We build orchard machines to order, one at a time, each for a single kiwifruit grower. We need a self-driving petrol-electric carrier that works under pergola vines, handles a timber fruit bin and carries a twin-boom pollinator.

1. Two machines a year, each with its own bin.
2. The bin is 1208 mm square outside, on three skids 95 mm high and 70 mm wide, 535 mm between centres. The machine lifts it off the ground and sets it down unaided, with 400 kg inside, and carries it with at least 250 mm under the skids.
3. The deck takes 600 kg when the pollinator is off.
4. Bin aboard, booms down and wheels straight: no more than 4.3 m long, 2.6 m wide and 1.55 m high. At least 140 mm clear under the chassis.
5. Empty, with pollinator and bin, no more than 1350 kg, for our trailer.
6. It turns end for end with every part inside a 7.5 m circle.
7. Fully laden, it drives at 8 km/h on the flat and climbs 15 degrees on grass. All wheels stay on the ground with one front wheel 200 mm above the other.
8. An eight-hour working day on one tank, and one hour of pollinating with the engine off. The electrical system is 96 V, to suit our chargers.
9. Each boom sprays pollen in water at 3 bar over a strip at least 400 mm wide. It follows the canopy by itself over 350 mm of height, with its nozzles reaching at least 1.5 m above the ground.
10. Emergency stops within reach on every side, also behind the bin, and by remote control. The stop circuit is to ISO 13849-1, category 3.
11. It works in rain, mud and spray, at up to 35 °C.

**Design reasoning**

**What the machine has to carry**

The mass budget is 1025 kg. Adding up the parts gives about 1180 kg, so I size with that. With 1000 kg of payload it weighs 2180 kg, or 21.4 kN. That is about 5.4 kN a wheel if shared evenly, and 10.7 kN on a 2 g bump. Climbing 15° takes 21.4 × sin 15° = 5.5 kN, plus about 1.0 kN of rolling drag on grass.

**Getting the bin inside 4.3 m**

1. *The bin rides between the rear wheels.* Hung behind the tyres it would end 1578 mm behind the rear axle instead of about 600, and the machine would be about 4.8 m long. The price is that no axle can cross there. Each rear wheel stands on its own arm from a cross beam ahead of the bin. The bin has about 13 mm a side to the hub covers' screw heads.

2. *The rear arms are closed boxes.* The wheel stands 256 mm outboard of its arm, which twists it by 5.4 kN × 0.256 m = 1.4 kN m. Two 4 mm S355 plates, 76 mm apart, are joined by strips that run on to the hub drum. Open plates would twist. The same plates rise to form the lift towers.

3. *Swinging arms lift the bin.* A sliding mast would need clean guides close to the mud. Four 500 mm arms form a parallelogram and need only pins and bushes. The forks are 60 mm deep because the skids leave 95: with the bin landed, they drop a further 20 mm clear and still stand 15 mm off the ground. At the mast, half the bin's 4.6 kN on a 613 mm lever gives 1.41 kN m, or 64 MPa in the 120 × 60 × 3 S355 box.

4. *Air cylinders drive the lift.* The sprayer needs compressed air anyway, and a leak cannot put oil on the fruit. Two 100 mm bores at 6 bar give 9.4 kN. Payload, bin and carriage weigh 565 kg, or 5.5 kN. The cylinders lean only a few degrees, so this holds over the whole stroke. Check valves in their ports hold the height if a hose bursts.

**Turning at the end of a row**

5. *Each front wheel steers by its own motor, 170° each way.* With a linked axle that stops at 45°, the outer front wheel alone would draw a 10.5 m circle. At 109° and 71° the machine turns about the middle of its rear axle, with the rear motors running opposite ways. The bull bar then sweeps about 6.5 m.

6. *The rails close in by 12.5° a side.* A turning tyre sweeps to about 530 mm from the centre line. Straight rails, with their outer faces at 688, would stand in its way.

7. *The steering axis passes through the tyre's middle.* Turning at a standstill then takes about 0.7 × 5.4 kN × 0.113 m = 430 N m, the lever being the tyre's width over √8. The motor gives 400 rated and 800 peak. The gearbox's output flange carries the leg, and at rated drive sees 2.2 kN × 0.815 m = 1.8 kN m, which its maker must confirm.

**Four wheels on rough ground**

8. *The front axle rocks on one pin, without springs.* A rigid axle would lift a wheel, and springs would let the booms sway. The 7° each way lets one front wheel stand 1840 × sin 7° = 224 mm above the other. Rubber buffers end the travel.

9. *There is a motor in every hub.* The slope needs 6.5 kN × 0.37 m / 4 = about 600 N m a wheel. The 6.4 kW units with 40:1 gearboxes give 825 rated. At 430°/s they drive at 10 km/h.

**A low chassis that is also the cabinet**

10. *The rails are folded 3 mm steel, closed to boxes 90 × 180.* The deck load at mid-wheelbase gives 26 MPa (2.95 kN × 2.67 m / 4 on 76,000 mm³). The electrics lie between the rails, under gasketed lids. Two filter fans move about 250 m³/h, which carries off 1.3 kW at 16 K above the outside.

**A day's energy**

11. *Thirty 90 Ah cells make 96 V and 8.6 kWh.* Pollinating draws about 4 kW: 1.9 for driving, 1.7 for the module and 0.5 for controls. Down to 20% charge, that lasts 1.7 hours. The 14 kW generator covers this draw and recharges the cells. Eight hours take about 33 kWh, or 23 l at 0.7 l/kWh, from a 52 l tank.

**Following the canopy**

12. *Each boom runs on profile rails, moved by a ball-screw cylinder.* An air cylinder lifts well but does not hold a height between its ends precisely. The screw gives 800 N for a boom of about 8 kg, at 250 mm/s. Fourteen nozzles at 36 mm cover 468 mm. Each nozzle and its valve share one thread through the manifold, so they always line up.

**Cables, hoses and stops**

13. *The front wheels' cables hang in hoops over the steering motors.* Each hoop gives the slack for 340° and hangs in a swivel eye on the steering axis. Rear cables run inside the cross beam and arms. Blue air lines feed the receiver and the lift valve.

14. *Two stop channels run through every stop button.* These stand on the right panel, the nose's left side, the tank housing and the bin's rear. The bin's pair comes through a breakaway plug, which opens both channels if it is pulled or forgotten. The radio has two relays in the same loop.

**Making two a year**

- Chassis, arms, axle, legs and carriage: laser-cut and folded steel and sawn tube, welded and powder coated. This needs no dedicated tooling. S355 goes where stress is high, S235 elsewhere.
- Motor, gearbox and bush seats: finished after welding, which pulls them out of round.
- Covers, tank housing and booms: folded aluminium, to save mass.
- Bearing bosses, sleeves and pins: turned. Mounting bosses: sawn from bar. Pins are stainless, each with a flat against a welded keeper.
- Module frame: sawn slot profile on a 10 mm aluminium base.
- Bin: sawn pine, drilled and screwed.
- Bought: wheels, gearmotors, engine, generator, compressor, cylinders, guides, cells, controllers and sensors.

**Assembly and service**

1. Weld and coat the chassis; fit the rear drives and wheels.
2. Fit the power unit on its rubber mounts and tension the belt.
3. Weld the axle, with its webs in before the skins close the box, then bush it and pin it; add steering drives, legs and wheels.
4. Fit cabinet units, deck lid, cells and pod covers.
5. Hang the bin lift, with shims taking up the towers' spacing.
6. Bolt on the tank housing and tanks, then the nose, the bull bar and the front lid with its connection panel.
7. Build the pollinator on the bench and bolt it to the deck; set the bin on the forks.

Six screws open the nose's back for the air cleaner and the belt, which has a guard of its own. Twelve free the front lid over the main fuse and contactors, with the pollinator still in place.

**Check against the brief**

The model that follows lacks every change named below; it isn't released until it has them all.

- Two a year: met; nothing needs dedicated tooling.
- Bin: lifting met, 9.4 kN against 5.5, and 300 mm under the skids. Unaided missed: its stop plug must be changed by hand. Its two stop buttons must move to the machine, still in reach from behind, and the plug goes.
- Deck, 600 kg: missed for want of a bolt-on load frame, still to be designed. The rails carry it at 26 MPa. It must stand on the eight mounting bosses, not on the lids; their seats on 3 mm sheet are to be tested.
- Size: met. About 3.86 m long with the bin raised, as the arms then swing it 44 mm back, 2.36 m wide over the cable hoops and 1.32 m high.
- Ground clearance: met empty, 162 mm at a drain hose. Laden, the tyres may sag by more than the 22 mm to spare; to be tested.
- Mass: met at about 1180 kg by addition, 15% over my own budget; to be weighed.
- Turning circle: met, about 6.5 m.
- Speed: met, 10 km/h. Slope: met on rated torque; grip on wet grass to be tested. So is the bin's hold on the forks, where only friction keeps it (0.27 needed at 15°). Wet timber may slide, so the forks must run past the bin and end in a lip lower than their 20 mm drop. The lip takes some of the room they have for sliding under the bin, so that is to be tried on rough grass.
- Uneven ground: met, 224 mm.
- Working day: to be tested. Engine-off hour: missed, and to be tested too, as both rest on assumed drag. With the engine off the compressor stands still too, so the 62 l receiver alone must feed the pot and its stirrer's air motor. Its 62 × (8 − 3.2) = 298 l of free air lasts such a motor minutes, so the hour is missed until the stirrer is electric. The air then empties the 20 l pot about three times, at 20 × (3.2 + 1) = 84 l each; whether that lasts the hour is to be tested. 96 V: met.
- Spray: width, travel and height met, at 468 mm, 400 mm and up to 1715 mm. Pressure at the raised nozzles is missed: they stand 1.3 m above the pot's bottom, which costs 0.13 bar of its 3, and the hoses take a little more. The pot must be set to 3.2. To be tested: that pressure, and canopy following by the cameras.
- Stops: met at both sides, behind the bin and by radio. Missed at the front, where the nearest button is about 0.9 m behind the bull bar. One must be added on the nose's front. Category 3 to be assessed.
- Weather: seals and cabinet temperature, about 51 °C on a 35 °C day, to be tested.

Weak spots, of which I accept the second and third:

- The rear arms are estimated at 305 MPa on a 2 g bump, against a yield of 355. They need a strain-gauge test. That estimate takes the weight as evenly shared. With the bin over the rear wheels and about half of all else on them, each carries (400 + 1780 / 2) / 2 = 645 kg instead of 545, which makes 361 MPa. The arms would yield, so thicker plates than 4 mm have to be worked out for that load.
- The cable hoops stand about 100 mm outside the tyres and can catch on posts.
- Steering at a standstill uses more than rated torque.
- A freely rocking axle gives less hold on side slopes, so tipping must be tested. A tilt sensor must stop the machine short of the angle found.

design.py (build123d, millimetres) builds the pieces and their assembly, and ends with product, the parts list, where each made piece names the folder of its shop programs. Its other words: bodies: what moves as one, the first standing still; joins: how the copies of a body hold; joints: a tree, each at 0 in the pose drawn; stops: copies that meet at the end of a range; loops: pins that close a linkage; couples: gears, screws, belts and cables; rolls: how it runs on the floor; cables: drawn only; order: each copy with the way it comes from, and how far; show: about six seconds of the product at work; along: threaded on before the wire is fixed; carries: the load of its use; yearly: how many are made in a year; spec: the ratings, loads, sizes and flows of such a product; drives: what moves each axis; tools: tool points with their payload. Part 1 of 7:

FILE: design.py
"""Petrol-electric orchard carrier with bin lift and twin-boom kiwifruit pollinator.

x points to the vehicle's right, y forward from the rear axle, z up from the ground.
"""

from functools import cache
from math import acos, asin, atan2, cos, degrees, hypot, radians, sin, sqrt, tan

from build123d import *


UP, DOWN, RIGHT, LEFT, FRONT, BACK = (0, 0, 1), (0, 0, -1), (1, 0, 0), (-1, 0, 0), (0, 1, 0), (0, -1, 0)
SIDES = (1, -1)
CUT = Mode.SUBTRACT

# Stock, with the inner bend radius of each thickness
THIN, THIN_BEND = 2, 3
SHEET, SHEET_BEND = 3, 4
PLATE, PLATE_BEND = 4, 5
HEAVY, HEAVY_BEND = 5, 7
S355_BEND = 8  # of the 4 plate in S355
PITCH = {3: 0.5, 5: 0.8, 6: 1, 8: 1.25, 10: 1.5, 12: 1.75}
CLEAR = {3: 3.4, 5: 5.5, 6: 6.6, 8: 9, 10: 11, 12: 13.5}
CLINCH_D = 8.7  # hole for a self-clinching nut M6
SQUEEZED = 2  # foam 3 thick, as fitted
EAR = 6  # thickness of the bought units' mounting ears

# Wheels: 29 x 12.5-15 lug tyres on 15 x 10 rims
WHEELBASE, TRACK = 2670, 1840
TYRE_D, TYRE_W, LUGS, LUG_H = 740, 320, 18, 26
AXLE_Z = TYRE_D / 2
RIM_D, RIM_W, RIM_LIP, RIM_WELL = 381, 254, 208, 175
DISC_AT, DISC_T, DISC_WINDOWS = -20, 8, 10
WHEEL_PCD, WHEEL_PILOT = 170, 110

# Hub housings, measured outboard from the middle of the tyre
DRUM_D, DRUM_FROM, DRUM_TO, DRUM_MOUTH = 326, -294, -128, 280
MOTOR_PLATE_T, DRIVE_PILOT, DRIVE_PCD, COVER_PCD = 8, 200, 240, 300
DRUM_PORT_D, DRUM_PORT_AT = 50, -260  # cable port
DRIVE_RATIO, STEER_RATIO = 40, 64

# Chassis
BELLY, DECK = 180, 360
MID_Z = (BELLY + DECK) / 2
BEAM_Y, BAY_Y, BULKHEAD_Y, FRONT_Y = 765, 835, 2122, 2745
RAIL_X, RAIL_W, RAIL_ANGLE = 688, 90, 12.5
RAIL_TAN, RAIL_COS = tan(radians(RAIL_ANGLE)), cos(radians(RAIL_ANGLE))
RAIL_L = (FRONT_Y - BAY_Y) / RAIL_COS
PORT_D, SMALL_PORT_D, GROMMET_WALL = 50, 28, 4  # cable ports and their grommets
WALL_PORTS, POD_PORTS, PANEL_PORT = (110, 230, 368, 1230, 1680), (368, 1352), 230  # along the rail
BEAM_PORT_X, BEAM_WAY_D = 200, 60
VENT_SIZE, VENT_RIM = (300, 90), 20  # the cabinet's air outlet through the cross beam
GLAND_D, GLAND_Z = {"Large gland": 32, "Gland": 25, "Medium gland": 20, "Small gland": 16}, (324, 262)  # fine threads, in two rows
# One gland in the bulkhead for each cable: its size, x and row
GLAND_WAYS = {
    "left wheel": ("Large gland", -250, 0), "right wheel": ("Large gland", 250, 0), "left steering": ("Medium gland", -150, 0), "right steering": ("Medium gland", 150, 0),
    "U": ("Gland", -45, 0), "V": ("Gland", 0, 0), "W": ("Gland", 45, 0), "engine": ("Medium gland", -100, 1),
    "nose stop": ("Small gland", -235, 1), "ignition": ("Small gland", -170, 1), "scanner": ("Small gland", 110, 1), "lidar": ("Small gland", 220, 1),
}
LEDGE_W, LEDGE_TOP, LID_SEAM, LID_SPACER_D = 32, DECK - SHEET - SQUEEZED, 1890, 12
FRONT_LID_SCREW_Y, FRONT_LID_LIP = (1990, 2070), 25  # beside the connection panel, which lifts off with the lid; the lip stiffens its front edge
POST_X, POST_Y = 150, 1346  # two screws in the middle of the deck lid
POST_D, POST_L, POST_THREAD = 16, DECK - BELLY - 2 * SHEET, 18
GASKET_HOLE = LID_SPACER_D - 0.4  # the foam keeps its spacers captive
HATCH_X, HATCH_Y, HATCH_W, HATCH_L, HATCH_RIM = 255, 1735, 160, 170, 22
FAN_D, FAN_H = 116, 68
BOSS_D, BOSS_H, BOSS_IN = 32, 25, 57  # mounting bosses, and how far inside the rail's face they stand
PIVOT_T, PIVOT_GAP, FRONT_PLATE_X = 10, 150, 310

# Rear arms and lift towers
ARM_X, ARM_GAP, ARM_RISE, RING_R, CHORD = 664, 76, 7, 195, 36
ARM_OUT = ARM_X + ARM_GAP / 2 + PLATE
STRIP_ROOTS = (BELLY + 6, DECK - 6)  # where the strips' inner faces meet the cross beam, at its flanges
STRIP_L, STRIP_DRAIN = (645.3, 617.7), 15  # the lower and the upper strip butt on the hub drum; the lower drains at its root
TOWER_Y, LIFT_Z, TOWER_HOLE = 200, (570, 770), 20.25
TOWER_ROOT_R = 30
TRUSS_NODES = (250, 345, 440, 535, 630, 725)
TRUSS_BAR, TRUSS_JOINT, TRUSS_R = 24, 46, (10, 16)  # a window's foot from its node, its tip from the plate's edge, and their radii
STRIP_PORT, TOWER_STRIP, TOWER_RISE, TOWER_PORT = 365, (-24, 556), 48.5, 60
SPACER_D, SPACER_WALL, SPACER_IN = 16, 3, 21
BEACON_X, BEACON_Y, BEACON_Z, BEACON_D, BEACON_LAMPS = -647, -70, 546, 70, (955, 1015, 1075, 1135)

# Bin lift: ISO 15552 cylinders, bore 100, stroke 320
LINK_L, LINK_W, LINK_TOP, LINK_UNDER = 500, 68, 38, 27
CARRIAGE_Y = TOWER_Y + LINK_L
PIN_D, ROCK_PIN_D, PIN_HEAD, CAP_T = 20, 40, 5, 4
PIN_FLAT, KEEPER, KEEPER_PLAY = 2, (10, 24), 0.2  # a flat on each head, so far outside the journal, lies against a welded keeper
EYE_D, EYE_BORE, EYE_L, BUSH_RIM = 40, 24, 71, 2
SLEEVE_D, SLEEVE_BORE, SLEEVE_L, SLEEVE_X = 89, 65, 115, 594
TUBE_D, STUB_D, STUB_BORE, STUB_PLAY = 60, 70, 54, 0.05
WELD_FIT, SHIM_T, SHIM_D = 0.3, 3, 75  # play of a tube in its locating hole; shim rings DIN 988, 0 to 6 a side, take up the towers' spacing
MAST_X, MAST_GAP, MAST_BACK, MAST_FRONT, MAST_STRAP_Z = 354, 120, 645, 755, (650, 690)
RAM_Y, RAM_TOP, RAM_FOOT, RAM_W, RAM_BORE, RAM_ROD = 715, 985, 243, 110, 100, 25
RAM_EYE, MAST_BOSS_D = 60, 40  # rear eye MP4 of ISO 15552, between two bosses
LIFT_DOWN, LIFT_UP = 115, 205  # the skids land after 95, and the forks then drop 20 clear of the bin
TIE_X, TIE_W, TIE_T = 574, 96, 8
LUG_T, LUG_GAP = 10, 26
AIR_SET_X, AIR_SET_PORT, DUMP_X, DUMP_PORT, DUMP_H = 490, 90, 132, 28, 90
BIN_SOCKET_X, BIN_SOCKET_Z, PLUG_L = 22, 835, 45
FORK_TOP, FORK_H, FORK_FROM, FORK_TO, FORK_TIP = 190, 60, -500, 722, 55
HEEL_FROM, HEEL_R, FORK_SLOT_Y, FORK_SLOT_W, FORK_SLOT_R = 520, 20, 680, 84, 20  # the slot passes the cylinder's rod and its lugs

# Bin
BIN_W, BIN_Y, BOARD_T, BOARD_GAP = 1208, 32, 20, 6
BOARD_H = (146, 188, 148)  # bottom, middle, top
WALL_H = sum(BOARD_H) + 2 * BOARD_GAP
BOARD_Z = [sum(BOARD_H[:k]) + k * BOARD_GAP + BOARD_H[k] / 2 for k in range(3)]
BIN_IN = BIN_W / 2 - BOARD_T
POST_LEG, POST_SCREW, POST_SCREW_Z = 85, 35, (-40, 25)
ARRIS, PILOT, SMALL_PILOT = 2, (3, 32), (2.5, 15)  # pilot holes: diameter and depth
SLATS, SLAT_W = 6, 188
SKID_W, SKID_H, SKID_X = 70, 95, (-535, 0, 535)
BATTEN_W, STOP_BOX_X = 104, 430
STRIP_W, STRIP_H, STRIP_OUT, STRIP_Z, STRIP_BOLT = 560, 42, 20, 88, (230, 76)
CASE_X, CASE_SIZE = 255, (490, 880, 555)

# Battery pods and operator's panel, along the rail
POD_AT, POD_L, POD_W, POD_FLOOR, POD_LIP, POD_LAP = 860, 1050, 250, 190, 210, 26
POD_SEAL, DRAIN_D, CELL_STOP_H = 20, 8, 10
CELLS, CELL_T, CELL_H, CELL_L, POLE_GAP, POLE_H = 15, 61, 143, 218, 82, 5
CLAMP_Y, CLAMP_FOOT, CLAMP_RIB, PAD_W, MONITOR_SIZE = (50, 170), 32, 20, 20, (160, 60)
TOP_PAD, END_PAD = (6, 4), (12, 8)  # foam, free and as fitted: it takes up the cells' tolerances
BUSBAR_W = 26
PANEL_AT, PANEL_L, PANEL_W, PANEL_H = 165, 328, 130, 166
ISOLATOR_X, BUTTON_X, BUTTON_HOLE = 90, (-60, -20, 20), 22.5
PANEL_STOP_X, NOSE_STOP, REAR_STOP = -110, (2340, 820), (0, 930)  # stop buttons on the fascia, the nose's left side and the tank housing
SOCKET_HOLE, SOCKET_SQUARE = 56, 60
SOCKETS = (("Mains socket", -208), ("Data socket", -104), ("Power socket", 0), ("Data socket", 104), ("Charge socket", 208))
INLET_X, INLET_Y, INLET_RISE, INLET_FOOT = 290, 2003, 110, 38

# Front axle
ROCK, AXLE_W = 7, 130
AXLE_TOP, AXLE_UNDER, AXLE_PAD = 948, 825, 436
YOKE_X, YOKE_T, YOKE_W, YOKE_KNEE, YOKE_TIP = 750, 8, 250, 55, 10  # grips the shroud's lower rim
AXLE_BACK = [(SHEET / 2, 535), (65, 535), (630, AXLE_TOP)]
AXLE_BELLY = [(SHEET / 2, 280), (100, 280), (190, AXLE_PAD), (290, AXLE_PAD), (675, AXLE_UNDER), (YOKE_X, AXLE_UNDER)]
AXLE_PORT_X, BRACKET_X, BRACKET_TOP, BRACKET_W, BRACKET_T = 676, 760, 1185, 80, 8
ROCK_BOSS_D, ROCK_BOSS_BORE, ROCK_BOSS_L = 70, 46, 145
AXLE_DRAIN_X = 50  # rain that comes in by the windows leaves on each side of the webs
COLLAR_D, COLLAR_H, STEER_PILOT, STEER_PCD = 222, 28, 170, 196
SHROUD_BORE, SHROUD_NOTCH = COLLAR_D + 0.4, 20  # the notch, in degrees, passes the stop
SHROUD_D = SHROUD_BORE + 2 * PLATE
STEER, PEG_R, PEG_D, STOP_T, STOP_X, STOP_NECK = 170, 96, 22, 20, 785, 36
PEG_TOP = AXLE_UNDER + YOKE_T + STOP_T
CONDUIT_D, HOOP_Z, HOOP_R, HOOP_FOLLOWS, SWIVEL_EAR = 23, 1143, 250, 0.7, 5  # the hoop trails the leg, and stays clear of the axle
BUFFER_D, BUFFER_H, BUMP_X, BUMP_T = 60, 20, (160, 280), 10

# Steering legs, measured outboard from the steering axis
LEG_TOP, LEG_UNDER, LEG_W, HEAD_T, HEAD_X = 815, 757, 170, 12, (-110, 118)
LEG_KNEE, LEG_WAIST, LEG_SHOULDER, LEG_THROAT, LEG_SPREAD = 705, 640, -190, -182, 55
HEAD_PILOT, HEAD_PCD, HEAD_ACCESS, KNEE_RIB_FOOT = 60, 110, 28, 705
LEG_PORT, LEG_CLIP, LEG_WINDOW = (-240, 690), (30, 772), [(32, 552, 6), (16, 642, 6)]
GUARD_W, GUARD_FLAT, GUARD_R, GUARD_ANGLE, GUARD_CORNER = 290, 80, 320, 80, 90
GUARD_RIB, GUARD_RIB_H = (2, 20, 36), 4  # its start, knee and end, in degrees round the guard, and its height at the ends

# Power unit: it floats on rubber, with 15 or more to everything on the chassis
POWER_Y, MOUNT_Y, MOUNT_D, MOUNT_H, POWER_PORT, POWER_PORT_D = 2226, (2245, 2530), 50, 30, (60, 2475), 80
RIB_Y, RIB_L, RIB_H = POWER_Y - 8, 530, 45
POWER_Z = DECK + BOSS_H + MOUNT_H + HEAVY
CRANK_H = 135
ENGINE_AT, GENERATOR_AT, COMPRESSOR_AT = (-170, POWER_Z + CRANK_H), (310, 565), (175, 749)
FACE_T, FACE_PCD, FACE_PILOT, GENERATOR_PCD, GENERATOR_CLOCK, GENERATOR_R = 6, 140, 80, 165, 20, 115
BELT_SLIDE, DRAW_AT = (-22, 6), -40  # the generator's travel, and the draw bolt's place along its shaft
FUEL_WAY = (15, 2530)
SHAFT_D, KEY_W, PULLEY_AT, PULLEY_W, BELT_W, BELT_T = 25, 8, 17, 38, 30, 5
BELT_GUARD = [(400, POWER_Z), (400, 610), (235, 829), (130, 829), (-262, 610), (-262, POWER_Z)]
BELT_GUARD_Y, BELT_GUARD_FOOT, FACE_X = (POWER_Y - 68, POWER_Y - 9), 28, (90, 445)
LARGE_PULLEY, SMALL_PULLEY = 142.6, 112  # HTD 8M, 56 and 44 teeth

# Nose cover, on its inner faces
NOSE_Y, NOSE_X, NOSE_HEM, NOSE_TOP, NOSE_TOP_X = 2119, 611, 405, 1019, 532
NOSE_BACK = [(NOSE_Y, NOSE_HEM), (NOSE_Y, 805), (2267, NOSE_TOP), (2526, NOSE_TOP), (2784, 906)]
SHOULDER_Y, SHOULDER_Z, BROW_X, NOSE_ANGLE, NOSE_TIP, NOSE_ARCH = 2438, 900, 276, 56, 312, 760
CHEEK_SCREW_Z = (440, 540, 640)
NOSE_NOTCH = [(2590, 815), (2590, 955), (2750, 870), (2750, 660)]  # clears the axle also with its buffer pressed hard
GRILLE_W, GRILLE_Z, GRILLE_H, GRILLE_ROWS = 384, 510, 290, 16
PAN_Z, PAN_X = 300, 150
BAR_D, BAR_WALL, BAR_R, BAR_X, BAR_Z, BAR_TOP, BAR_OFF = 76.1, 2.6, 115, 237, 240, 715, 48
BAR_FOOT, BAR_BOLTS = (136, 120), (104, 88)
MUFFLER_D, MUFFLER_L, MUFFLER_UP, MUFFLER_OUT, MUFFLER_WINDOW = 152, 380, 122, 46, 136
BACK_FLANGE, BACK_SCREW_Z = 30, (505, 640, 775)  # the back comes off for belt, air cleaner and exhaust clamps

# Tanks and their housing
TANK_D, TANK_Z, TANK_Y, TANK_DOME = 280, 1060, (-385, 725), 60
CREASE_Z, LEAN, HOUSING_TOP, HORN_Z = 860, 6, 1035, 1000
HOUSING_HALF = (TANK_D / 2 + (TANK_Z - CREASE_Z) * sin(radians(LEAN))) / cos(radians(LEAN))
TANK_X = ARM_OUT + BOSS_H + HOUSING_HALF
HOUSING_ARCH = [(-370, 790), (110, 790), (300, 680), (400, 490), (400, 172)]
HOUSING_FRONT, HOUSING_BROW = 760, 722
SADDLE_Y, STRAP_Y, STRAP_W, STRAP_SCREW_Z = (-220, 385), (-150, 520), 45, 1015
FILLER_Y, FILLER_Z, FILLER_D = 625, 940, 125
FUEL_HALF, FUEL_Y, FUEL_TOP, FUEL_FACET = 132, (415, 712), 912, 67
FUEL_PORT, AIR_PORT, TANK_PORT_Y, TANK_DRAIN_Y, TANK_LUG_Z = (-43, 220), (85, 905), (60, 110), 20, 884
FUEL_THREAD, FUEL_HOSE, HOSE_IN, HOSE_CLIPS, CLIP_T = 12, 13, 82, (470, 900, 1230), 1.5  # the hose lies in the open, on the right rail
DOUBLER_T, DOUBLER_TOP, STRAP_SLOT, WASHER_T = 6, 430, 13, 1.6
STAY_Y, STAY_W, STAY_FOOT, STAY_Z, STAY_BOLT_Y, STAY_PAD = 35, 64, 50, (796, 856), (-17, 11), 60  # ties the housing's top to the lift tower
WELL_DRAIN_D, WELL_DRAIN_X, WELL_DRAIN_Y = 24, 138, (425, 540, 735)  # petrol, vapour and rain leave through the floor
BOWL_D, BOWL_H, BOWL_WALL, BOWL_TAIL = 90, 19, 2.5, 36  # catches what spills at the filler
RADIO_Z, RADIO_SIZE, RADIO_SEAM, RADIO_CORNER = 810, (176, 176, 120), 84, 74

# Pollinator
BASE_Z, BASE_T, BASE_X, BASE_Y, BASE_MOUNTS = DECK + BOSS_H, 10, 580, (1340, 1640), (1370, 1610)
BASE_TOP = BASE_Z + BASE_T
BOOM_X, BOOM_Y, BOOM_Z, BOOM_L, BOOM_W, BOOM_H = 320, 1440, 1205, 600, 100, 155
BOOM_DOWN, BOOM_UP, BOOM_ROD = 50, 350, 25
STILT_X, STILT_W, STILT_D, STILT_Z = 150, 50, 25, (-535, 125)
GUIDE_Z, GUIDE_L, GUIDE_HOLES, GUIDE_H, BLOCK_H, BLOCK_Z = 945, 640, range(-300, 301, 120), 17.5, 30, (-490, -370)  # size 20 profile rail
PROFILE, PROFILE_L, SLOT_W, SLOT_LIP, SLOT_ROOM, PROFILE_CORE = 50, 875, 8.5, 4, (20, 8), 10.2
PROFILE_THREAD, SLOT_NUT = 32, (18, 6)
UPRIGHT_X = (BOOM_X - STILT_X, BOOM_X + STILT_X, 545)
UPRIGHT_Y = BOOM_Y + BOOM_W / 2 - SHEET + BLOCK_H + PROFILE / 2
UPRIGHT_FRONT = UPRIGHT_Y + PROFILE / 2
MANIFOLD, MANIFOLD_L, NOZZLES, NOZZLE_PITCH = 30, 580, 14, 36
FEED_X, FEED_THREAD, MANIFOLD_THREAD = 264, 19, 14
COIL_D, COIL_H, COIL_SOCKET, LOOM_Y = 22, 36, (16, 0, 29), -34  # a spray valve under each nozzle, and where their leads run
BRACE, BRACE_END, BRACE_ACCESS, BRACE_FOOT, BRACE_HEAD = 40, 22, 16, (1180, 432), (UPRIGHT_Y, 1135)
BRACE_L = hypot(BRACE_HEAD[0] - BRACE_FOOT[0], BRACE_HEAD[1] - BRACE_FOOT[1])
BEARER_X, BEARER_Y, BEARER_MOUNTS = UPRIGHT_X[2] + PROFILE / 2 + BRACE, (925, 1220), (1040, 1120)
POT_AT, POT_D, POT_H = (-130, 1072), 250, 520
POT_PORT_X, POT_TEE, POT_TEE_H = 80, 28, 95  # regulator on the left, outlet on the right
RELIEF_Y, POT_VALVE_L = 78, 60
GUSSET_Y, GUSSET_TOP = 1395, 760
SHELF_Z, SHELF_X, SHELF_FRONT, SHELF_FOOT = 1025, 600, 1935, 600
LAMP_Y, LAMP_L, LAMP_CELLS, BEZEL_SCREWS, CAMERA_Y, BASELINE = (1660, 1880), 520, 20, 11, 1770, 170
CHAIN_GUARD = (235, 230)

# Cased units: the middle of each, the size of its foot, its height and its terminals
UNITS = {
    "Motor controller": ([(x, y) for y in (990, 1320) for x in (-290, 0, 290)], (168, 227), 68, 4),
    "Safety relay": ([(0, 1133)], (250, 56), 45, 10),
    "Supply relay": ([(260, 1133)], (130, 56), 45, 4),
    "Return bar": ([(0, 1184)], (760, 40), 25, 9),
    "Computer": ([(-260, 1535), (0, 1535)], (236, 180), 70, 4),
    "Converter 24 V": ([(195, 1535)], (90, 180), 50, 4),
    "Converter 12 V": ([(310, 1535)], (90, 180), 50, 5),
    "Module converter": ([(-265, 1745)], (130, 200), 65, 5),
    "Inverter": ([(-110, 1745)], (150, 200), 72, 3),
    "Ethernet switch": ([(225, 1670)], (130, 70), 40, 5),
    "Generator controller": ([(225, 1783)], (210, 130), 62, 7),
    # Under the front lid, clear of the module
    "Fuse bar": ([(80, 1950)], (420, 40), 35, 9),
    "Precharge relay": ([(-215, 1950)], (130, 40), 40, 3),
    "Main fuse": ([(200, 2035)], (160, 50), 40, 4),
    "Main contactor": ([(58, 2035), (-54, 2035)], (100, 70), 55, 3),
    "Charge contactor": ([(-196, 2035)], (160, 70), 55, 5),
}
MODULE_UNITS = {"Spray computer": ([(0, BOOM_Y - 10)], (230, 150), 120, 12), "Fuse block": ([(0, 1580)], (230, 90), 45, 12)}
TERMINAL_H, TERMINAL_ROW = 10, 10
RETURN_SLOT = 9  # the long return bar's fixing slots take up the spacing of its studs
BOARD_AT, BOARD_SIZE, BOARD_THICK, BOARD_INSET, STANDOFF_L, HEADER_H = [(42, 1797), (42, 1690)], (140, 100), 1.6, 5, 12, 12
BOARD_PLUGS = {"supply": (-62, -4), "bus": (-62, -28), 0: (-37, 42), 1: (-1, 42), 2: (21, 42), 3: (42, 42)}

# Standard screws: standard, thread, length. All but wood screws and those in lock nuts go in with medium threadlocker
SCREWS = {
    "Board screw": ("ISO7045", 3, 6), "Carriage screw": ("ISO4762", 5, 10), "Guide screw": ("ISO4762", 5, 20),
    "Cover screw": ("ISO7380", 6, 12), "Strip screw": ("ISO7380", 6, 35), "Unit screw": ("ISO4762", 6, 14),
    "Long unit screw": ("ISO4762", 6, 20), "Slot screw": ("ISO4762", 8, 14), "Brace screw": ("ISO4762", 8, 16), "Collar screw": ("ISO4762", 8, 40),
    "M8 bolt": ("ISO4017", 8, 16), "Short M10 bolt": ("ISO4017", 10, 20), "M10 bolt": ("ISO4017", 10, 25),
    "Draw bolt": ("ISO4017", 8, 40), "Stay bolt": ("ISO4017", 8, 25), "Housing bolt": ("ISO4017", 8, 130), "Wheel bolt": ("ISO4017", 12, 25), "Upright bolt": ("ISO4017", 12, 35),
    "Bin screw": ("WOOD", 5, 50), "Stop box screw": ("WOOD", 4, 20),
}


# ---------------------------------------------------------------- places

def spot(x, y, z, way=UP):
    """Where a screw's head bears, and the way that the head faces."""
    return Location(Plane((x, y, z), z_dir=way))


def clocked(x, y, z, way, x_way):
    """A spot whose x axis is given too."""
    return Location(Plane((x, y, z), x_way, way))


def ring(d, count, z, way=UP, start=0):
    return [spot(d / 2 * cos(a), d / 2 * sin(a), z, way) for a in (radians(start + 360 * k / count) for k in range(count))]


def grid(xs, ys, z, way=UP):
    return [spot(x, y, z, way) for x in xs for y in ys]


def both(v, about=0):
    return (about - v, about + v)


def spaced(first, last, count):
    return [first + (last - first) * k / (count - 1) for k in range(count)]


def within(frame, spots):
    return [frame * s for s in spots]


def sunk(spots, depth):
    return [s * Pos(0, 0, -depth) for s in spots]


def behind(spots, ear, sheet=SHEET):
    """Where the nuts of screws bear that pass an ear and a sheet."""
    return [s * Rot(180, 0, 0) for s in sunk(spots, ear + sheet)]


def unit_ears(size):
    return grid(both(size[0] / 2 - 10), both(size[1] / 2 - 10), EAR)


def terminals(size, height, count):
    """A row of terminals along the top of a cased unit; two rows if they are many."""
    rows = both(25) if count > TERMINAL_ROW else [0]
    row = spaced(*both(max(size) / 2 - 30), count // len(rows))
    return grid(row, rows, height) if size[0] > size[1] else grid(rows, row, height)


def rail_x(y, inside=0):
    """The right rail's outer face at y, or a line so far inside it."""
    return RAIL_X - (y - BAY_Y) * RAIL_TAN - inside / RAIL_COS


def rail_frame(side):
    return Pos(side * RAIL_X, BAY_Y, MID_Z) * Rot(0, 0, 90 + side * RAIL_ANGLE)


def beside_rail(side, along):
    """On the ground under the rail's outer face, with y pointing outboard."""
    return rail_frame(side) * Pos(along, 0, -MID_Z) * Rot(0, 0, 180 * (side > 0))


def truss_z(y, above):
    return BELLY + above + (BEAM_Y - y) * tan(radians(ARM_RISE))


def arm_strip(side, z):
    return Pos(side * ARM_X, BEAM_Y, z) * Rot(-ARM_RISE, 0, 0)


def tower_strip(side):
    return Pos(side * ARM_X, *TOWER_STRIP) * Rot(TOWER_RISE, 0, 0)


def slope_y(z):
    return NOSE_BACK[-1][0] + (NOSE_BACK[-1][1] - z) / tan(radians(NOSE_ANGLE))


def on_cheek(y, z):
    """The nose's right cheek is one plane through both ends of the shoulder and the end of the brow."""
    per_z = (NOSE_TOP_X - NOSE_X) / (NOSE_TOP - SHOULDER_Z)
    per_y = (BROW_X - NOSE_X - per_z * (NOSE_BACK[-1][1] - SHOULDER_Z)) / (NOSE_BACK[-1][0] - SHOULDER_Y)
    return (NOSE_X + per_y * (y - SHOULDER_Y) + per_z * (z - SHOULDER_Z), y, z)


def housing_x(z, inside=0):
    return HOUSING_HALF - max(z - CREASE_Z, 0) * tan(radians(LEAN)) - inside


def on_slope(z):
    """The outside of the nose's front slope at the height z."""
    return Pos(0, slope_y(z), z) * Rot(-NOSE_ANGLE, 0, 0) * Pos(0, 0, SHEET)


def boss_tops(ys, above):
    return [spot(s * rail_x(y, BOSS_IN), y, DECK + above) for y in ys for s in SIDES]


def clip_reach(d):
    """From a P-clip's screw to the middle of what it holds."""
    return d / 2 + CLIP_T + 8


def in_clip(d):
    return Pos(clip_reach(d), 0, d / 2 + CLIP_T)


FLOOR_TOP = BELLY + SHEET
REAR_HUB = {s: Pos(s * TRACK / 2, 0, AXLE_Z) * Rot(0, 90 * s, 0) for s in SIDES}
LEG_HUB = Pos(0, 0, AXLE_Z) * Rot(0, 90, 0) * Rot(0, 0, 90)
WHEEL_BOLTS = ring(WHEEL_PCD, 6, DISC_AT + DISC_T)
DRIVE_BOLTS = ring(DRIVE_PCD, 8, DRUM_TO, start=22.5)
HUB_SCREWS = ring(COVER_PCD, 6, DRUM_FROM - PLATE - THIN, DOWN)
DRUM_PORT = spot(0, DRUM_D / 2, DRUM_PORT_AT, FRONT)
COLLAR_SCREWS = ring(STEER_PCD, 8, -COLLAR_H, DOWN, 22.5)
HEAD_BOLTS = ring(HEAD_PCD, 6, LEG_TOP - HEAD_T, DOWN, 30)
GUARD_SCREWS = grid(both(90), both(55), LEG_UNDER - THIN, DOWN)
BRACKET_SCREWS = grid((AXLE_PORT_X - 24, BRACKET_X - 38), both(45), AXLE_TOP + BRACKET_T)
SWIVEL_AT = Pos(TRACK / 2, 0, BRACKET_TOP - BRACKET_T)
SWIVEL_SCREWS = grid([0], both(27), -SWIVEL_EAR, DOWN)
LEG_CLIPS = {k: clocked(LEG_CLIP[0], k * LEG_W / 2, LEG_CLIP[1], (0, k, 0), UP) for k in SIDES}
TOWER_HOLES = [spot(PLATE / 2, TOWER_Y, z, RIGHT) for z in LIFT_Z]  # in an arm plate

# Under the head of each pin, with x toward its keeper
TOWER_PINS = {s: [clocked(s * (ARM_OUT - ARM_GAP - 2 * PLATE), TOWER_Y, z, (s, 0, 0), BACK) for z in LIFT_Z] for s in SIDES}
MAST_PINS = {s: clocked(s * (MAST_X - MAST_GAP / 2 - HEAVY), RAM_Y, RAM_TOP, (s, 0, 0), DOWN) for s in SIDES}
ROD_PINS = {s: clocked(s * (MAST_X - LUG_GAP / 2 - LUG_T), RAM_Y, RAM_FOOT, (s, 0, 0), FRONT) for s in SIDES}
ROCK_PIN = clocked(0, FRONT_Y + PIVOT_T, AXLE_Z, BACK, DOWN)

LID_SCREWS = [spot(s * rail_x(y, RAIL_W + 18), y, DECK) for y in spaced(BAY_Y + 18, LID_SEAM - 16, 11) for s in SIDES]
LID_SCREWS += grid(spaced(-475, 475, 11), [BAY_Y + 18], DECK) + grid(spaced(-250, 250, 6), [LID_SEAM - 16], DECK)
FRONT_LID_SCREWS = grid([*both(rail_x(LID_SEAM + 16, RAIL_W + 18)), *spaced(-250, 250, 6)], [LID_SEAM + 16], DECK)
FRONT_LID_SCREWS += [spot(s * rail_x(y, RAIL_W + 18), y, DECK) for y in FRONT_LID_SCREW_Y for s in SIDES]
LID_POSTS = grid(both(POST_X), [POST_Y], FLOOR_TOP)
HATCH_AT = [Pos(s * HATCH_X, HATCH_Y, DECK) for s in SIDES]
HATCH_SCREWS = grid(both(HATCH_W / 2 - 10), both(HATCH_L / 2 - 10), SQUEEZED + THIN)
INLET_Z, INLET_BACK = DECK + SQUEEZED + SHEET, INLET_Y + INLET_RISE - SHEET
INLET_SCREWS = grid(spaced(-240, 240, 3), [INLET_Y - 22], INLET_Z)
INLET_FACE = Pos(0, INLET_Y + INLET_RISE / 2, INLET_Z + INLET_RISE / 2) * Rot(45, 0, 0)
SOCKET_X = [x for _, x in SOCKETS]
INLET_PORTS = grid(SOCKET_X, [INLET_Y + 55], DECK)
SOCKET_SCREWS = grid(both(SOCKET_SQUARE / 2), both(SOCKET_SQUARE / 2), EAR)
UNIT_NUTS = [Pos(x, y, FLOOR_TOP) * s for spots, size, *_ in UNITS.values() for x, y in spots for s in unit_ears(size)[::1 if size[0] * size[1] > 20000 else 3]]
EARTH_STUDS = (Pos(-355, 1655, BELLY) * Rot(0, 0, 90), INLET_FACE * Pos((SOCKET_X[0] + SOCKET_X[1]) / 2, 0, 0) * Rot(0, 180, 0))  # cabinet floor, connection panel
BOARD_HOLES = grid(both(BOARD_SIZE[0] / 2 - BOARD_INSET), both(BOARD_SIZE[1] / 2 - BOARD_INSET), 0)
STANDOFFS = [Pos(x, y, BELLY) * s for x, y in BOARD_AT for s in BOARD_HOLES]
GLANDS = {way: spot(x, BULKHEAD_Y + PLATE, GLAND_Z[row], FRONT) for way, (_, x, row) in GLAND_WAYS.items()}
NOSE_GLAND = spot(0, FRONT_Y + PIVOT_T, BAR_Z, FRONT)
BEAM_WAYS = [spot(x, BEAM_Y, MID_Z, BACK) for x in both(ARM_X - 2)]
VALVE_AT, VALVE_SIZE = Pos(0, (BEAM_Y + BAY_Y) / 2, DECK), (160, 52)
BEAM_PORTS = within(VALVE_AT, grid(both(BEAM_PORT_X), [0], 0)) + grid(both(BEAM_PORT_X), [BAY_Y], MID_Z, FRONT)
VALVE_SCREWS = grid(both(VALVE_SIZE[0] / 2 - 10), [0], EAR)
AIR_SET_AT, AIR_SET_SCREWS = VALVE_AT * Pos(AIR_SET_X, 0, 0), grid(both(40), [0], EAR)
DUMP_AT, DUMP_SCREWS = VALVE_AT * Pos(DUMP_X, 0, 0), grid(both(28), [0], EAR)
VENT_AT = clocked(0, BEAM_Y, MID_Z, BACK, RIGHT)
VENT_SCREWS = grid(both((VENT_SIZE[0] + VENT_RIM) / 2), both((VENT_SIZE[1] + VENT_RIM) / 2), EAR)
AIR_SCREWS = within(VALVE_AT, VALVE_SCREWS) + within(AIR_SET_AT, AIR_SET_SCREWS) + within(DUMP_AT, DUMP_SCREWS)
BEAM_SCREWS = AIR_SCREWS + within(VENT_AT, VENT_SCREWS)
RAIL_CLIPS = [rail_frame(1) * Pos(along, HOSE_IN - clip_reach(FUEL_HOSE), DECK - MID_Z) * Rot(0, 0, 90) for along in HOSE_CLIPS]
BIN_SOCKET_AT, PLUG_HOLDER_AT = grid(both(BIN_SOCKET_X), [CARRIAGE_Y - SHEET / 2], BIN_SOCKET_Z, BACK)
BEACON_SCREWS = grid([0], both(27), EAR)

POD_TOP, POD_SIDE = DECK + SQUEEZED, POD_W + SQUEEZED  # the cover's inner faces
POD_TOP_SCREWS = grid(spaced(-400, 400, 5), [POD_SEAL / 2 - POD_LAP], POD_TOP + THIN)
POD_SIDE_SCREWS = [spot(x, POD_SIDE + THIN, POD_LIP - 10, FRONT) for x in spaced(-480, 480, 5)]
PACK_L = CELLS * CELL_T
CLAMP_X = PACK_L / 2 + END_PAD[1]
CLAMP_SCREWS = grid(both(CLAMP_X + THIN + 18), (CLAMP_Y[0] + 25, CLAMP_Y[1] - 25), POD_FLOOR + THIN)
CLAMP_TOP = POD_FLOOR + CELL_H + TOP_PAD[1] + THIN
MONITOR_AT = Pos(0, sum(CLAMP_Y) / 2, CLAMP_TOP)
MONITOR_NUTS = grid(both(MONITOR_SIZE[0] / 2 - 10), [0], EAR)
CELL_X = [(k - (CELLS - 1) / 2) * CELL_T for k in range(CELLS)]
POLES = [spot(0, CELL_L + POLE_H, z, FRONT) for z in both(POLE_GAP / 2, CELL_H / 2)]
FASCIA = Pos(0, PANEL_W + SHEET, MID_Z) * Rot(-90, 0, 0)
FASCIA_SCREWS = grid(spaced(-145, 145, 3), both(64), 0)
BUTTONS = grid(BUTTON_X, both(24), 0)
PANEL_STOP = Pos(PANEL_STOP_X, 0, 0)

POWER_MOUNTS = boss_tops(MOUNT_Y, BOSS_H)
ENGINE_BOLTS = [spot(x, -CRANK_H - HEAVY, z, BACK) for x in both(45) for z in (-50, -200)]
FACE_BOLTS = {"compressor": ring(FACE_PCD, 4, FACE_T, start=45), "generator": ring(GENERATOR_PCD, 4, FACE_T, start=GENERATOR_CLOCK)}
DRAW_BOLT = spot(FACE_X[1] + FACE_T - GENERATOR_AT[0], 0, DRAW_AT, RIGHT)
DRAW_THREAD = [spot(GENERATOR_R, 0, DRAW_AT, RIGHT)]
BELT_GUARD_SCREWS = grid((BELT_GUARD[0][0] + 17, BELT_GUARD[-1][0] - 17), both(13, BELT_GUARD_Y[1] - 24), POWER_Z + THIN)
SHAFT_AT = {name: Pos(x, POWER_Y, z) * Rot(90, 0, 0) for name, (x, z) in (("engine", ENGINE_AT), ("generator", GENERATOR_AT), ("compressor", COMPRESSOR_AT))}

NOSE_SIDE_SCREWS = [spot(s * (NOSE_X + THIN), y, NOSE_HEM + 35, (s, 0, 0)) for s in SIDES for y in (NOSE_Y + 45, NOSE_Y + 110)]
NOSE_BACK_SCREWS = [spot(s * (NOSE_X - BACK_FLANGE + 13), NOSE_Y - SHEET, z, BACK) for s in SIDES for z in BACK_SCREW_Z]
NOSE_STOP_AT = spot(-NOSE_X - THIN, *NOSE_STOP, LEFT)
CHEEK_WAY = (Vector(on_cheek(1, 0)) - Vector(on_cheek(0, 0))).cross(Vector(on_cheek(0, 1)) - Vector(on_cheek(0, 0)))
CHEEK_SCREWS = sunk([spot(*on_cheek(slope_y(z) - 35, z), CHEEK_WAY) for z in CHEEK_SCREW_Z], -THIN)
NOSE_TIP_SCREWS = within(on_slope(NOSE_TIP + 22), grid(spaced(-115, 115, 3), [0], 0))
GRILLE_SCREWS = grid(both(GRILLE_W / 2 - 10), spaced(-GRILLE_H / 2 + 10, GRILLE_H / 2 - 10, 3), THIN)
MUFFLER_AT = Pos(0, *NOSE_BACK[1]) * Rot(degrees(atan2(NOSE_BACK[2][1] - NOSE_BACK[1][1], NOSE_BACK[2][0] - NOSE_Y)), 0, 0) * Pos(0, MUFFLER_UP, SHEET)
MUFFLER_SCREWS = grid(both(MUFFLER_L / 2 + 32), [0], EAR)
BAR_FEET = [Pos(s * BAR_X, FRONT_Y + PIVOT_T, BAR_Z) * Rot(-90, 0, 0) for s in SIDES]
BAR_FOOT_BOLTS = grid(both(BAR_BOLTS[0] / 2), both(BAR_BOLTS[1] / 2), PIVOT_T)
SCANNER_AT = Pos(0, 3070, PAN_Z - PLATE) * Rot(0, 180, 0)
SCANNER_SCREWS = grid(both(42), [0], EAR)

HOUSING_BOLTS = [spot(ARM_X - ARM_GAP / 2 - PLATE, y, truss_z(y, h), LEFT) for y in (460, 725) for h in (SPACER_IN, DECK - BELLY - SPACER_IN)]
HOUSING_WALL = TANK_X - HOUSING_HALF
STAY_BOLTS = grid([HOUSING_WALL - PLATE], STAY_BOLT_Y, sum(STAY_Z) / 2, LEFT)
HOUSING_HOLES = [spot(-HOUSING_HALF, at.position.Y, at.position.Z, LEFT) for at in HOUSING_BOLTS + STAY_BOLTS]
TANK_BOLTS = [spot(x, SADDLE_Y[0] - HEAVY / 2, TANK_LUG_Z, BACK) for x in both(40)]
AIR_PORT_AT = spot(-housing_x(AIR_PORT[1]), *AIR_PORT, (-cos(radians(LEAN)), 0, sin(radians(LEAN))))
FILLER_HOLE, REAR_STOP_AT = (spot(housing_x(z), y, z, (cos(radians(LEAN)), 0, sin(radians(LEAN)))) for y, z in ((FILLER_Y, FILLER_Z), REAR_STOP))
TANK_PORTS = [Pos(0, y, TANK_Z) * Rot(0, -140, 0) * Pos(0, 0, TANK_D / 2) for y in TANK_PORT_Y]
TANK_DRAIN, DRAIN_PORT = spot(0, TANK_DRAIN_Y, TANK_Z - TANK_D / 2, DOWN), spot(0, TANK_DRAIN_Y, HOUSING_ARCH[0][1] + SHEET)
STRAP_SCREWS = [spot(s * housing_x(STRAP_SCREW_Z), 0, STRAP_SCREW_Z, (s * cos(radians(LEAN)), 0, sin(radians(LEAN)))) * Pos(0, 0, THIN) for s in SIDES]
FUEL_BOLTS = grid(both(85), (FUEL_Y[0] + 50, FUEL_Y[1] - 50), HOUSING_ARCH[-1][1], DOWN)
FUEL_BOTTOM = HOUSING_ARCH[-1][1] + SHEET + BOSS_H
FUEL_OUTLET, FUEL_GROMMET = (clocked(FUEL_PORT[0], y, FUEL_PORT[1], FRONT, LEFT) for y in (FUEL_Y[1], HOUSING_FRONT))
NECK_AT = clocked(FUEL_HALF - FUEL_FACET / 2, FILLER_Y, FUEL_TOP - FUEL_FACET / 2, (1, 0, 1), (1, 0, -1))
BOWL_OUTLET = spot(BOWL_D / 2 - 8, -BOWL_TAIL, 7, BACK)
WELL_DRAINS = grid(both(WELL_DRAIN_X), WELL_DRAIN_Y, HOUSING_ARCH[-1][1])
RADIO_AT = Pos(0, HOUSING_ARCH[0][0], RADIO_Z) * Rot(90, 0, 0)
RADIO_SCREWS = grid(both(RADIO_SIZE[0] / 2 + 12), (5, 70), EAR)

BASE_BOLTS = boss_tops(BASE_MOUNTS, BOSS_H + BASE_T)
BEARER_BOLTS = boss_tops(BEARER_MOUNTS, BOSS_H + HEAVY)
UPRIGHTS = [Pos(s * x, UPRIGHT_Y, BASE_TOP) for s in SIDES for x in UPRIGHT_X]
UPRIGHT_BOLTS = [u * spot(0, 0, -BASE_T, DOWN) for u in UPRIGHTS]
ACTUATOR_AT = [Pos(s * BOOM_X, BOOM_Y, BASE_TOP) for s in SIDES]
ACTUATOR_FOOT = (116, 84)
MODULE_UNIT_SCREWS = [Pos(*spots[0], BASE_TOP) * s for spots, size, *_ in MODULE_UNITS.values() for s in unit_ears(size)]
POT_SCREWS = [spot((POT_D / 2 + 24) * cos(a), (POT_D / 2 + 24) * sin(a), EAR) for a in map(radians, (35, 145, 215, 325))]
GUSSET_X = UPRIGHT_X[2] - PROFILE / 2
GUSSET_FOOT_SCREWS = grid([GUSSET_X - 24], (GUSSET_Y + 20, GUSSET_Y + 90), BASE_TOP + SHEET)
GUSSET_SCREWS = [spot(GUSSET_X - SHEET, UPRIGHT_Y, z, LEFT) for z in (BASE_TOP + 70, GUSSET_TOP - 30)]
SHELF_SCREWS = [spot(s * x, UPRIGHT_FRONT + SHEET, SHELF_Z + 24, FRONT) for s in SIDES for x in UPRIGHT_X[::2]]
KNEE_SCREWS = [spot(UPRIGHT_X[1], UPRIGHT_FRONT + SHEET, z, FRONT) for z in (SHELF_FOOT + 35, SHELF_Z - 70)]
KNEE_TOP_SCREWS = grid([UPRIGHT_X[1] + 5], (LAMP_Y[0] + 65, LAMP_Y[1] - 65), SHELF_Z)
LAMP_AT = [Pos(s * (LAMP_L / 2 + 38), y, SHELF_Z) for s in SIDES for y in LAMP_Y]
LAMP_SCREWS = grid(both(LAMP_L / 2 + 20), [0], EAR)
CAMERA_AT = [Pos(x, CAMERA_Y, SHELF_Z) for s in SIDES for x in both(BASELINE / 2, s * BOOM_X)]
CAMERA_SCREWS = grid(both(32), [0], EAR)
SHELF_UNIT_SCREWS = [a * s for a in CAMERA_AT for s in CAMERA_SCREWS] + [a * s for a in LAMP_AT for s in LAMP_SCREWS]
BLOCK_SCREWS = [spot(x, -SHEET, z, BACK) for x in both(16) for z in both(18)]
CAP_SCREWS = [spot(x, s * (BOOM_W / 2 + THIN), BOOM_H - 16, (0, s, 0)) for s in SIDES for x in spaced(-260, 260, 3)]
NOZZLE_X = [(k - (NOZZLES - 1) / 2) * NOZZLE_PITCH for k in range(NOZZLES)]
SPRAY_VALVES = [clocked(x, 0, BOOM_H - THIN - MANIFOLD, DOWN, BACK) for x in NOZZLE_X]
JUNCTION_AT = Pos(0, -BOOM_W / 2, 62) * Rot(90, 0, 0)
JUNCTION_SCREWS = grid(both(58), [0], EAR)
CHAIN_SCREWS = grid(both(85), [-30], -THIN, DOWN)

# Bin screws, in the bin's frame: its floor's top is at z = 0
SLAT_Y = spaced(-BIN_W / 2 + SLAT_W / 2, BIN_W / 2 - SLAT_W / 2, SLATS)
BATTEN_Y = both(BIN_W / 2 - BATTEN_W / 2)
WALL_MID = BIN_W / 2 - BOARD_T / 2
END_SCREWS = [[spot(x, -BIN_W / 2, z + dz, BACK) for x in both(BIN_IN - POST_SCREW) for dz in POST_SCREW_Z] for z in BOARD_Z]
SIDE_SCREWS = [[spot(BIN_W / 2, y, z + dz, RIGHT) for y in both(BIN_IN - POST_SCREW) for dz in POST_SCREW_Z] for z in BOARD_Z]
SLAT_SCREWS = grid(both(WALL_MID), [0], -BOARD_T, DOWN)
SKID_SCREWS = grid(SKID_X, [0], 0)
BATTEN_SCREWS = grid(both(WALL_MID), [0], BOARD_T)
STOP_BOX_SCREWS = grid(both(44), [0], EAR)
STOP_BOX_PILOTS = [Pos(x, 0, BOARD_T - EAR) * s for x in both(STOP_BOX_X) for s in STOP_BOX_SCREWS]
POST_PILOTS = sunk([s for level in END_SCREWS + SIDE_SCREWS for s in level if s.position.X > 0 > s.position.Y], BOARD_T)
STRIP_SCREWS = [spot(x, -BIN_W / 2 - THIN, z, BACK) for z in both(STRIP_BOLT[1], BOARD_Z[1]) for x in both(STRIP_BOLT[0])]


# ---------------------------------------------------------------- features

def outline(corners):
    """A face through corners (u, v) or (u, v, radius)."""
    return rounded_face([(Vector(c[0], c[1]), c[2] if len(c) > 2 else 0) for c in corners])


def rounded_face(corners):
    ends = []
    for (before, _), (corner, radius), (after, _) in zip(corners[-1:] + corners, corners, corners[1:] + corners[:1]):
        a, b = (before - corner).normalized(), (after - corner).normalized()
        half = radians(a.get_angle(b)) / 2
        ends.append((corner + a * (radius / tan(half)), corner + (a + b).normalized() * (radius / sin(half) - radius), corner + b * (radius / tan(half))) if radius else (corner,))
    edges = []
    for this, following in zip(ends, ends[1:] + ends[:1]):
        if len(this) == 3:
            edges.append(Edge.make_three_point_arc(*this))
        if (following[0] - this[-1]).length > 1e-6:
            edges.append(Edge.make_line(this[-1], following[0]))
    return Face(Wire(edges))


def wrapped(circles):
    """The face inside a taut band round circles (u, v, radius), listed anticlockwise."""
    runs = []
    for (u0, v0, r0), (u1, v1, r1) in zip(circles, circles[1:] + circles[:1]):
        runs.append(atan2(v1 - v0, u1 - u0) - acos((r0 - r1) / hypot(u1 - u0, v1 - v0)))
    edges = []
    for k, circle in enumerate(circles):
        at = lambda c, a: (c[0] + c[2] * cos(a), c[1] + c[2] * sin(a))
        sweep = (runs[k] - runs[k - 1]) % radians(360)
        edges.append(Edge.make_three_point_arc(*(at(circle, runs[k - 1] + f * sweep) for f in (0, 0.5, 1))))
        edges.append(Edge.make_line(at(circle, runs[k]), at(circles[(k + 1) % len(circles)], runs[k])))
    return Face(Wire(edges))


def mirrored(half):
    """The corners of the right half, then those of the left."""
    return [*half, *((-c[0], *c[1:]) for c in reversed(half) if c[0])]


def slab(plane, corners, thick, mode=Mode.ADD):
    with BuildSketch(plane) as sketch:
        add(outline(corners))
    extrude(sketch.sketch, amount=thick, mode=mode)


def block(xs, ys, zs, radius=0, mode=Mode.ADD, on=Plane.XY):
    """A block between two values on each axis of a plane, its upright edges rounded."""
    slab(on.offset(zs[0]), [(xs[i], ys[j], radius) for i, j in ((0, 0), (1, 0), (1, 1), (0, 1))], zs[1] - zs[0], mode)


def rounds(d, spots, zs, mode=Mode.ADD):
    with Locations(*[s * Pos(0, 0, sum(zs) / 2) for s in spots]):
        Cylinder(d / 2, abs(zs[1] - zs[0]), mode=mode)


def disc(d, zs, mode=Mode.ADD):
    rounds(d, [Pos()], zs, mode)


def hexagon(flats, zs, mode=Mode.ADD):
    with BuildSketch(Plane.XY.offset(zs[0])) as sketch:
        RegularPolygon(flats / 2, 6, major_radius=False)
    extrude(sketch.sketch, amount=zs[1] - zs[0], mode=mode)


def turned(profile, mode=Mode.ADD):
    """Revolves corners (radius, z) about z."""
    with BuildSketch(Plane.XZ) as sketch:
        add(outline(profile))
    revolve(sketch.sketch, Axis.Z, mode=mode)


def sleeve_profile(d, bore, length, outer=0.5, inner=0.5):
    """A tube on z = 0, with a lead-in at both ends."""
    r, b = d / 2, bore / 2
    return [(b + inner, 0), (r - outer, 0), (r, outer), (r, length - outer), (r - outer, length), (b + inner, length), (b, length - inner), (b, inner)]


def holes(d, spots, depth=14):
    with Locations(*spots):
        Hole(d / 2, depth)


def drilled(spots, d, depth, thread=0, thread_depth=0):
    """Blind holes that end in the drill's point, tapped at the mouth if a thread is given."""
    mouth = [(thread / 2, 0), (thread / 2, -thread_depth), (d / 2, -thread_depth)] if thread else [(d / 2, 0)]
    with BuildPart() as drill:
        turned([(0, 0), *mouth, (d / 2, -depth), (0, -depth - 0.3 * d)])
    with Locations(*spots):
        add(drill.part, mode=CUT)


def countersunk(d, spots, depth):
    with Locations(*spots):
        CounterSinkHole(d / 2 + 0.25, d + 0.25, depth, 90)

def folded(thick, radius, toward, *panels):
    """Sheet metal. Panels are corners (x, y, z) or (x, y, z, radius) on one face of the sheet; the metal lies on the side
    of the first panel that toward points to, and each further panel is bent off an edge that it shares with an earlier one."""
    panels = [[(Vector(*c[:3]), c[3] if len(c) > 3 else 0) for c in p] for p in panels]
    edge = lambda p, k: (p[k][0], (p[(k + 1) % len(p)][0] - p[k][0]).normalized())
    normal = lambda p: sum(((a - p[0][0]).cross(b - p[0][0]) for (a, _), (b, _) in zip(p, p[1:])), Vector()).normalized()

    def shared(p, q):
        for a in range(len(p)):
            for b in range(len(q)):
                start, way = edge(p, a)
                ends = [q[b][0] - start, q[(b + 1) % len(q)][0] - start]
                reach = sorted(e.dot(way) for e in ends)
                if all(e.cross(way).length < 1e-4 for e in ends) and min(reach[1], (p[(a + 1) % len(p)][0] - start).length) - max(reach[0], 0) > 1:
                    return a, b

    if normal(panels[0]).dot(Vector(toward)) < 0:
        panels[0].reverse()
    setback, bends = [[0] * len(p) for p in panels], []
    for j, child in enumerate(panels[1:], 1):
        i = next(i for i in range(j) if shared(panels[i], child))
        a, b = shared(panels[i], child)
        if edge(panels[i], a)[1].dot(edge(child, b)[1]) > 0:
            child.reverse()
            a, b = shared(panels[i], child)
        angle = normal(panels[i]).get_angle(normal(child))
        inner = normal(panels[i]).cross(normal(child)).dot(edge(panels[i], a)[1]) > 0
        setback[i][a] = setback[j][b] = (radius if inner else radius + thick) * tan(radians(angle / 2))
        bends.append((i, a, j, b, angle, inner))
    flats = []
    for p, back in zip(panels, setback):
        inward = [normal(p).cross(edge(p, k)[1]) for k in range(len(p))]
        flats.append([])
        for k, (corner, r) in enumerate(p):
            c = inward[k - 1].dot(inward[k])
            flats[-1].append((corner + (inward[k - 1] * (back[k - 1] - back[k] * c) + inward[k] * (back[k] - back[k - 1] * c)) / (1 - c * c), r))
    solids = [Solid.extrude(rounded_face(f), normal(p) * thick) for f, p in zip(flats, panels)]
    for i, a, j, b, angle, inner in bends:
        (start, way), up = edge(flats[i], a), normal(panels[i])
        along = lambda f, k: (f[k % len(f)][0] - start).dot(way)
        relief = lambda k: 1 if setback[i][k % len(setback[i])] else 0  # where two bends meet
        low, high = max(relief(a - 1), along(flats[j], b + 1)), min(along(flats[i], a + 1) - relief(a + 1), along(flats[j], b))
        section = rounded_face([(start + way * s + up * t, 0) for s, t in ((low, 0), (high, 0), (high, thick), (low, thick))])
        solids.append(Solid.revolve(section, angle, Axis(start - up * radius, way) if inner else Axis(start + up * (radius + thick), -way)))
    add(solids)


def strip(path, half, axis):
    """The panels of a strip that follows a path of corners; it is 2 x half wide along x or y."""
    at = lambda c, w: (w, c[0], c[1]) if axis == "x" else (c[0], w, c[1])
    return [[at(a, -half), at(b, -half), at(b, half), at(a, half)] for a, b in zip(path, path[1:])]


def foot(size, spots):
    """The foot of a bought unit."""
    block(both(size[0] / 2), both(size[1] / 2), (0, EAR), 6)
    holes(CLEAR[6], spots)


def other_hand(piece, plane=Plane.YZ):
    with BuildPart() as part:
        add(piece)
        mirror(about=plane, mode=Mode.REPLACE)
    return part.part


# ---------------------------------------------------------------- chassis

def make_cross_beam():
    back, front, low, high = BEAM_Y + SHEET, BAY_Y - SHEET, BELLY + SHEET, DECK - SHEET
    web, under, top = strip([(back, low), (back, high)], ARM_OUT, "x") + strip([(back, low), (front, low)], ARM_OUT, "x") + strip([(back, high), (front, high)], ARM_OUT, "x")
    with BuildPart() as part:
        folded(SHEET, SHEET_BEND, BACK, web, under, top)
        holes(BEAM_WAY_D, BEAM_WAYS)
        holes(SMALL_PORT_D, BEAM_PORTS[:2])
        block(both(VENT_SIZE[0] / 2), both(VENT_SIZE[1] / 2), both(SHEET), 20, CUT, Plane(VENT_AT))
        holes(CLINCH_D, BEAM_SCREWS)
    return part.part


def make_beam_wall():
    with BuildPart() as part:
        with BuildSketch(Plane.XZ):
            Rectangle(2 * ARM_OUT, DECK - BELLY)
            with Locations([(x, 0) for x in both(ARM_X - 10)]):  # cable ways into the rails
                Circle(BEAM_WAY_D / 2 - 2, mode=CUT)
            with Locations([(x, 0) for x in both(BEAM_PORT_X)]):
                Circle(SMALL_PORT_D / 2, mode=CUT)
            RectangleRounded(*VENT_SIZE, 20, mode=CUT)
        extrude(amount=SHEET)
    return part.part


def make_beam_cap():
    with BuildPart() as part:
        with BuildSketch(Plane.YZ):
            RectangleRounded(BAY_Y - BEAM_Y - 2 * SHEET, DECK - BELLY - 2 * SHEET, SHEET_BEND + 1)
        extrude(amount=SHEET / 2, both=True)
    return part.part


def make_rail(ports, clips=()):
    h, w = (DECK - BELLY) / 2 - SHEET, RAIL_W - SHEET
    ends = lambda y, z: [(y * RAIL_TAN, y, z), (RAIL_L + (y - SHEET) * RAIL_TAN, y, z)]
    with BuildPart() as part:
        folded(SHEET, SHEET_BEND, BACK, ends(SHEET, -h) + ends(SHEET, h)[::-1], *(ends(SHEET, z) + ends(w, z)[::-1] for z in (h, -h)))
        holes(PORT_D, [spot(s, 0, 0, BACK) for s in ports])
        holes(CLINCH_D, within(rail_frame(1).inverse() * beside_rail(1, POD_AT), POD_TOP_SCREWS) + within(rail_frame(1).inverse(), clips))
    return part.part


def make_right_rail():
    return make_rail((PANEL_PORT, *POD_PORTS), RAIL_CLIPS)


def make_left_rail():
    return other_hand(make_rail(POD_PORTS), Plane.XZ)


def make_rail_wall():
    with BuildPart() as part:
        with BuildSketch(Plane.XZ):
            with Locations((RAIL_W * RAIL_TAN, 0)):
                Rectangle(RAIL_L - SHEET * RAIL_TAN, DECK - BELLY, align=(Align.MIN, Align.CENTER))
            with Locations([(s, 0) for s in WALL_PORTS]):
                Circle(PORT_D / 2, mode=CUT)
        extrude(amount=SHEET / 2, both=True)
    return part.part
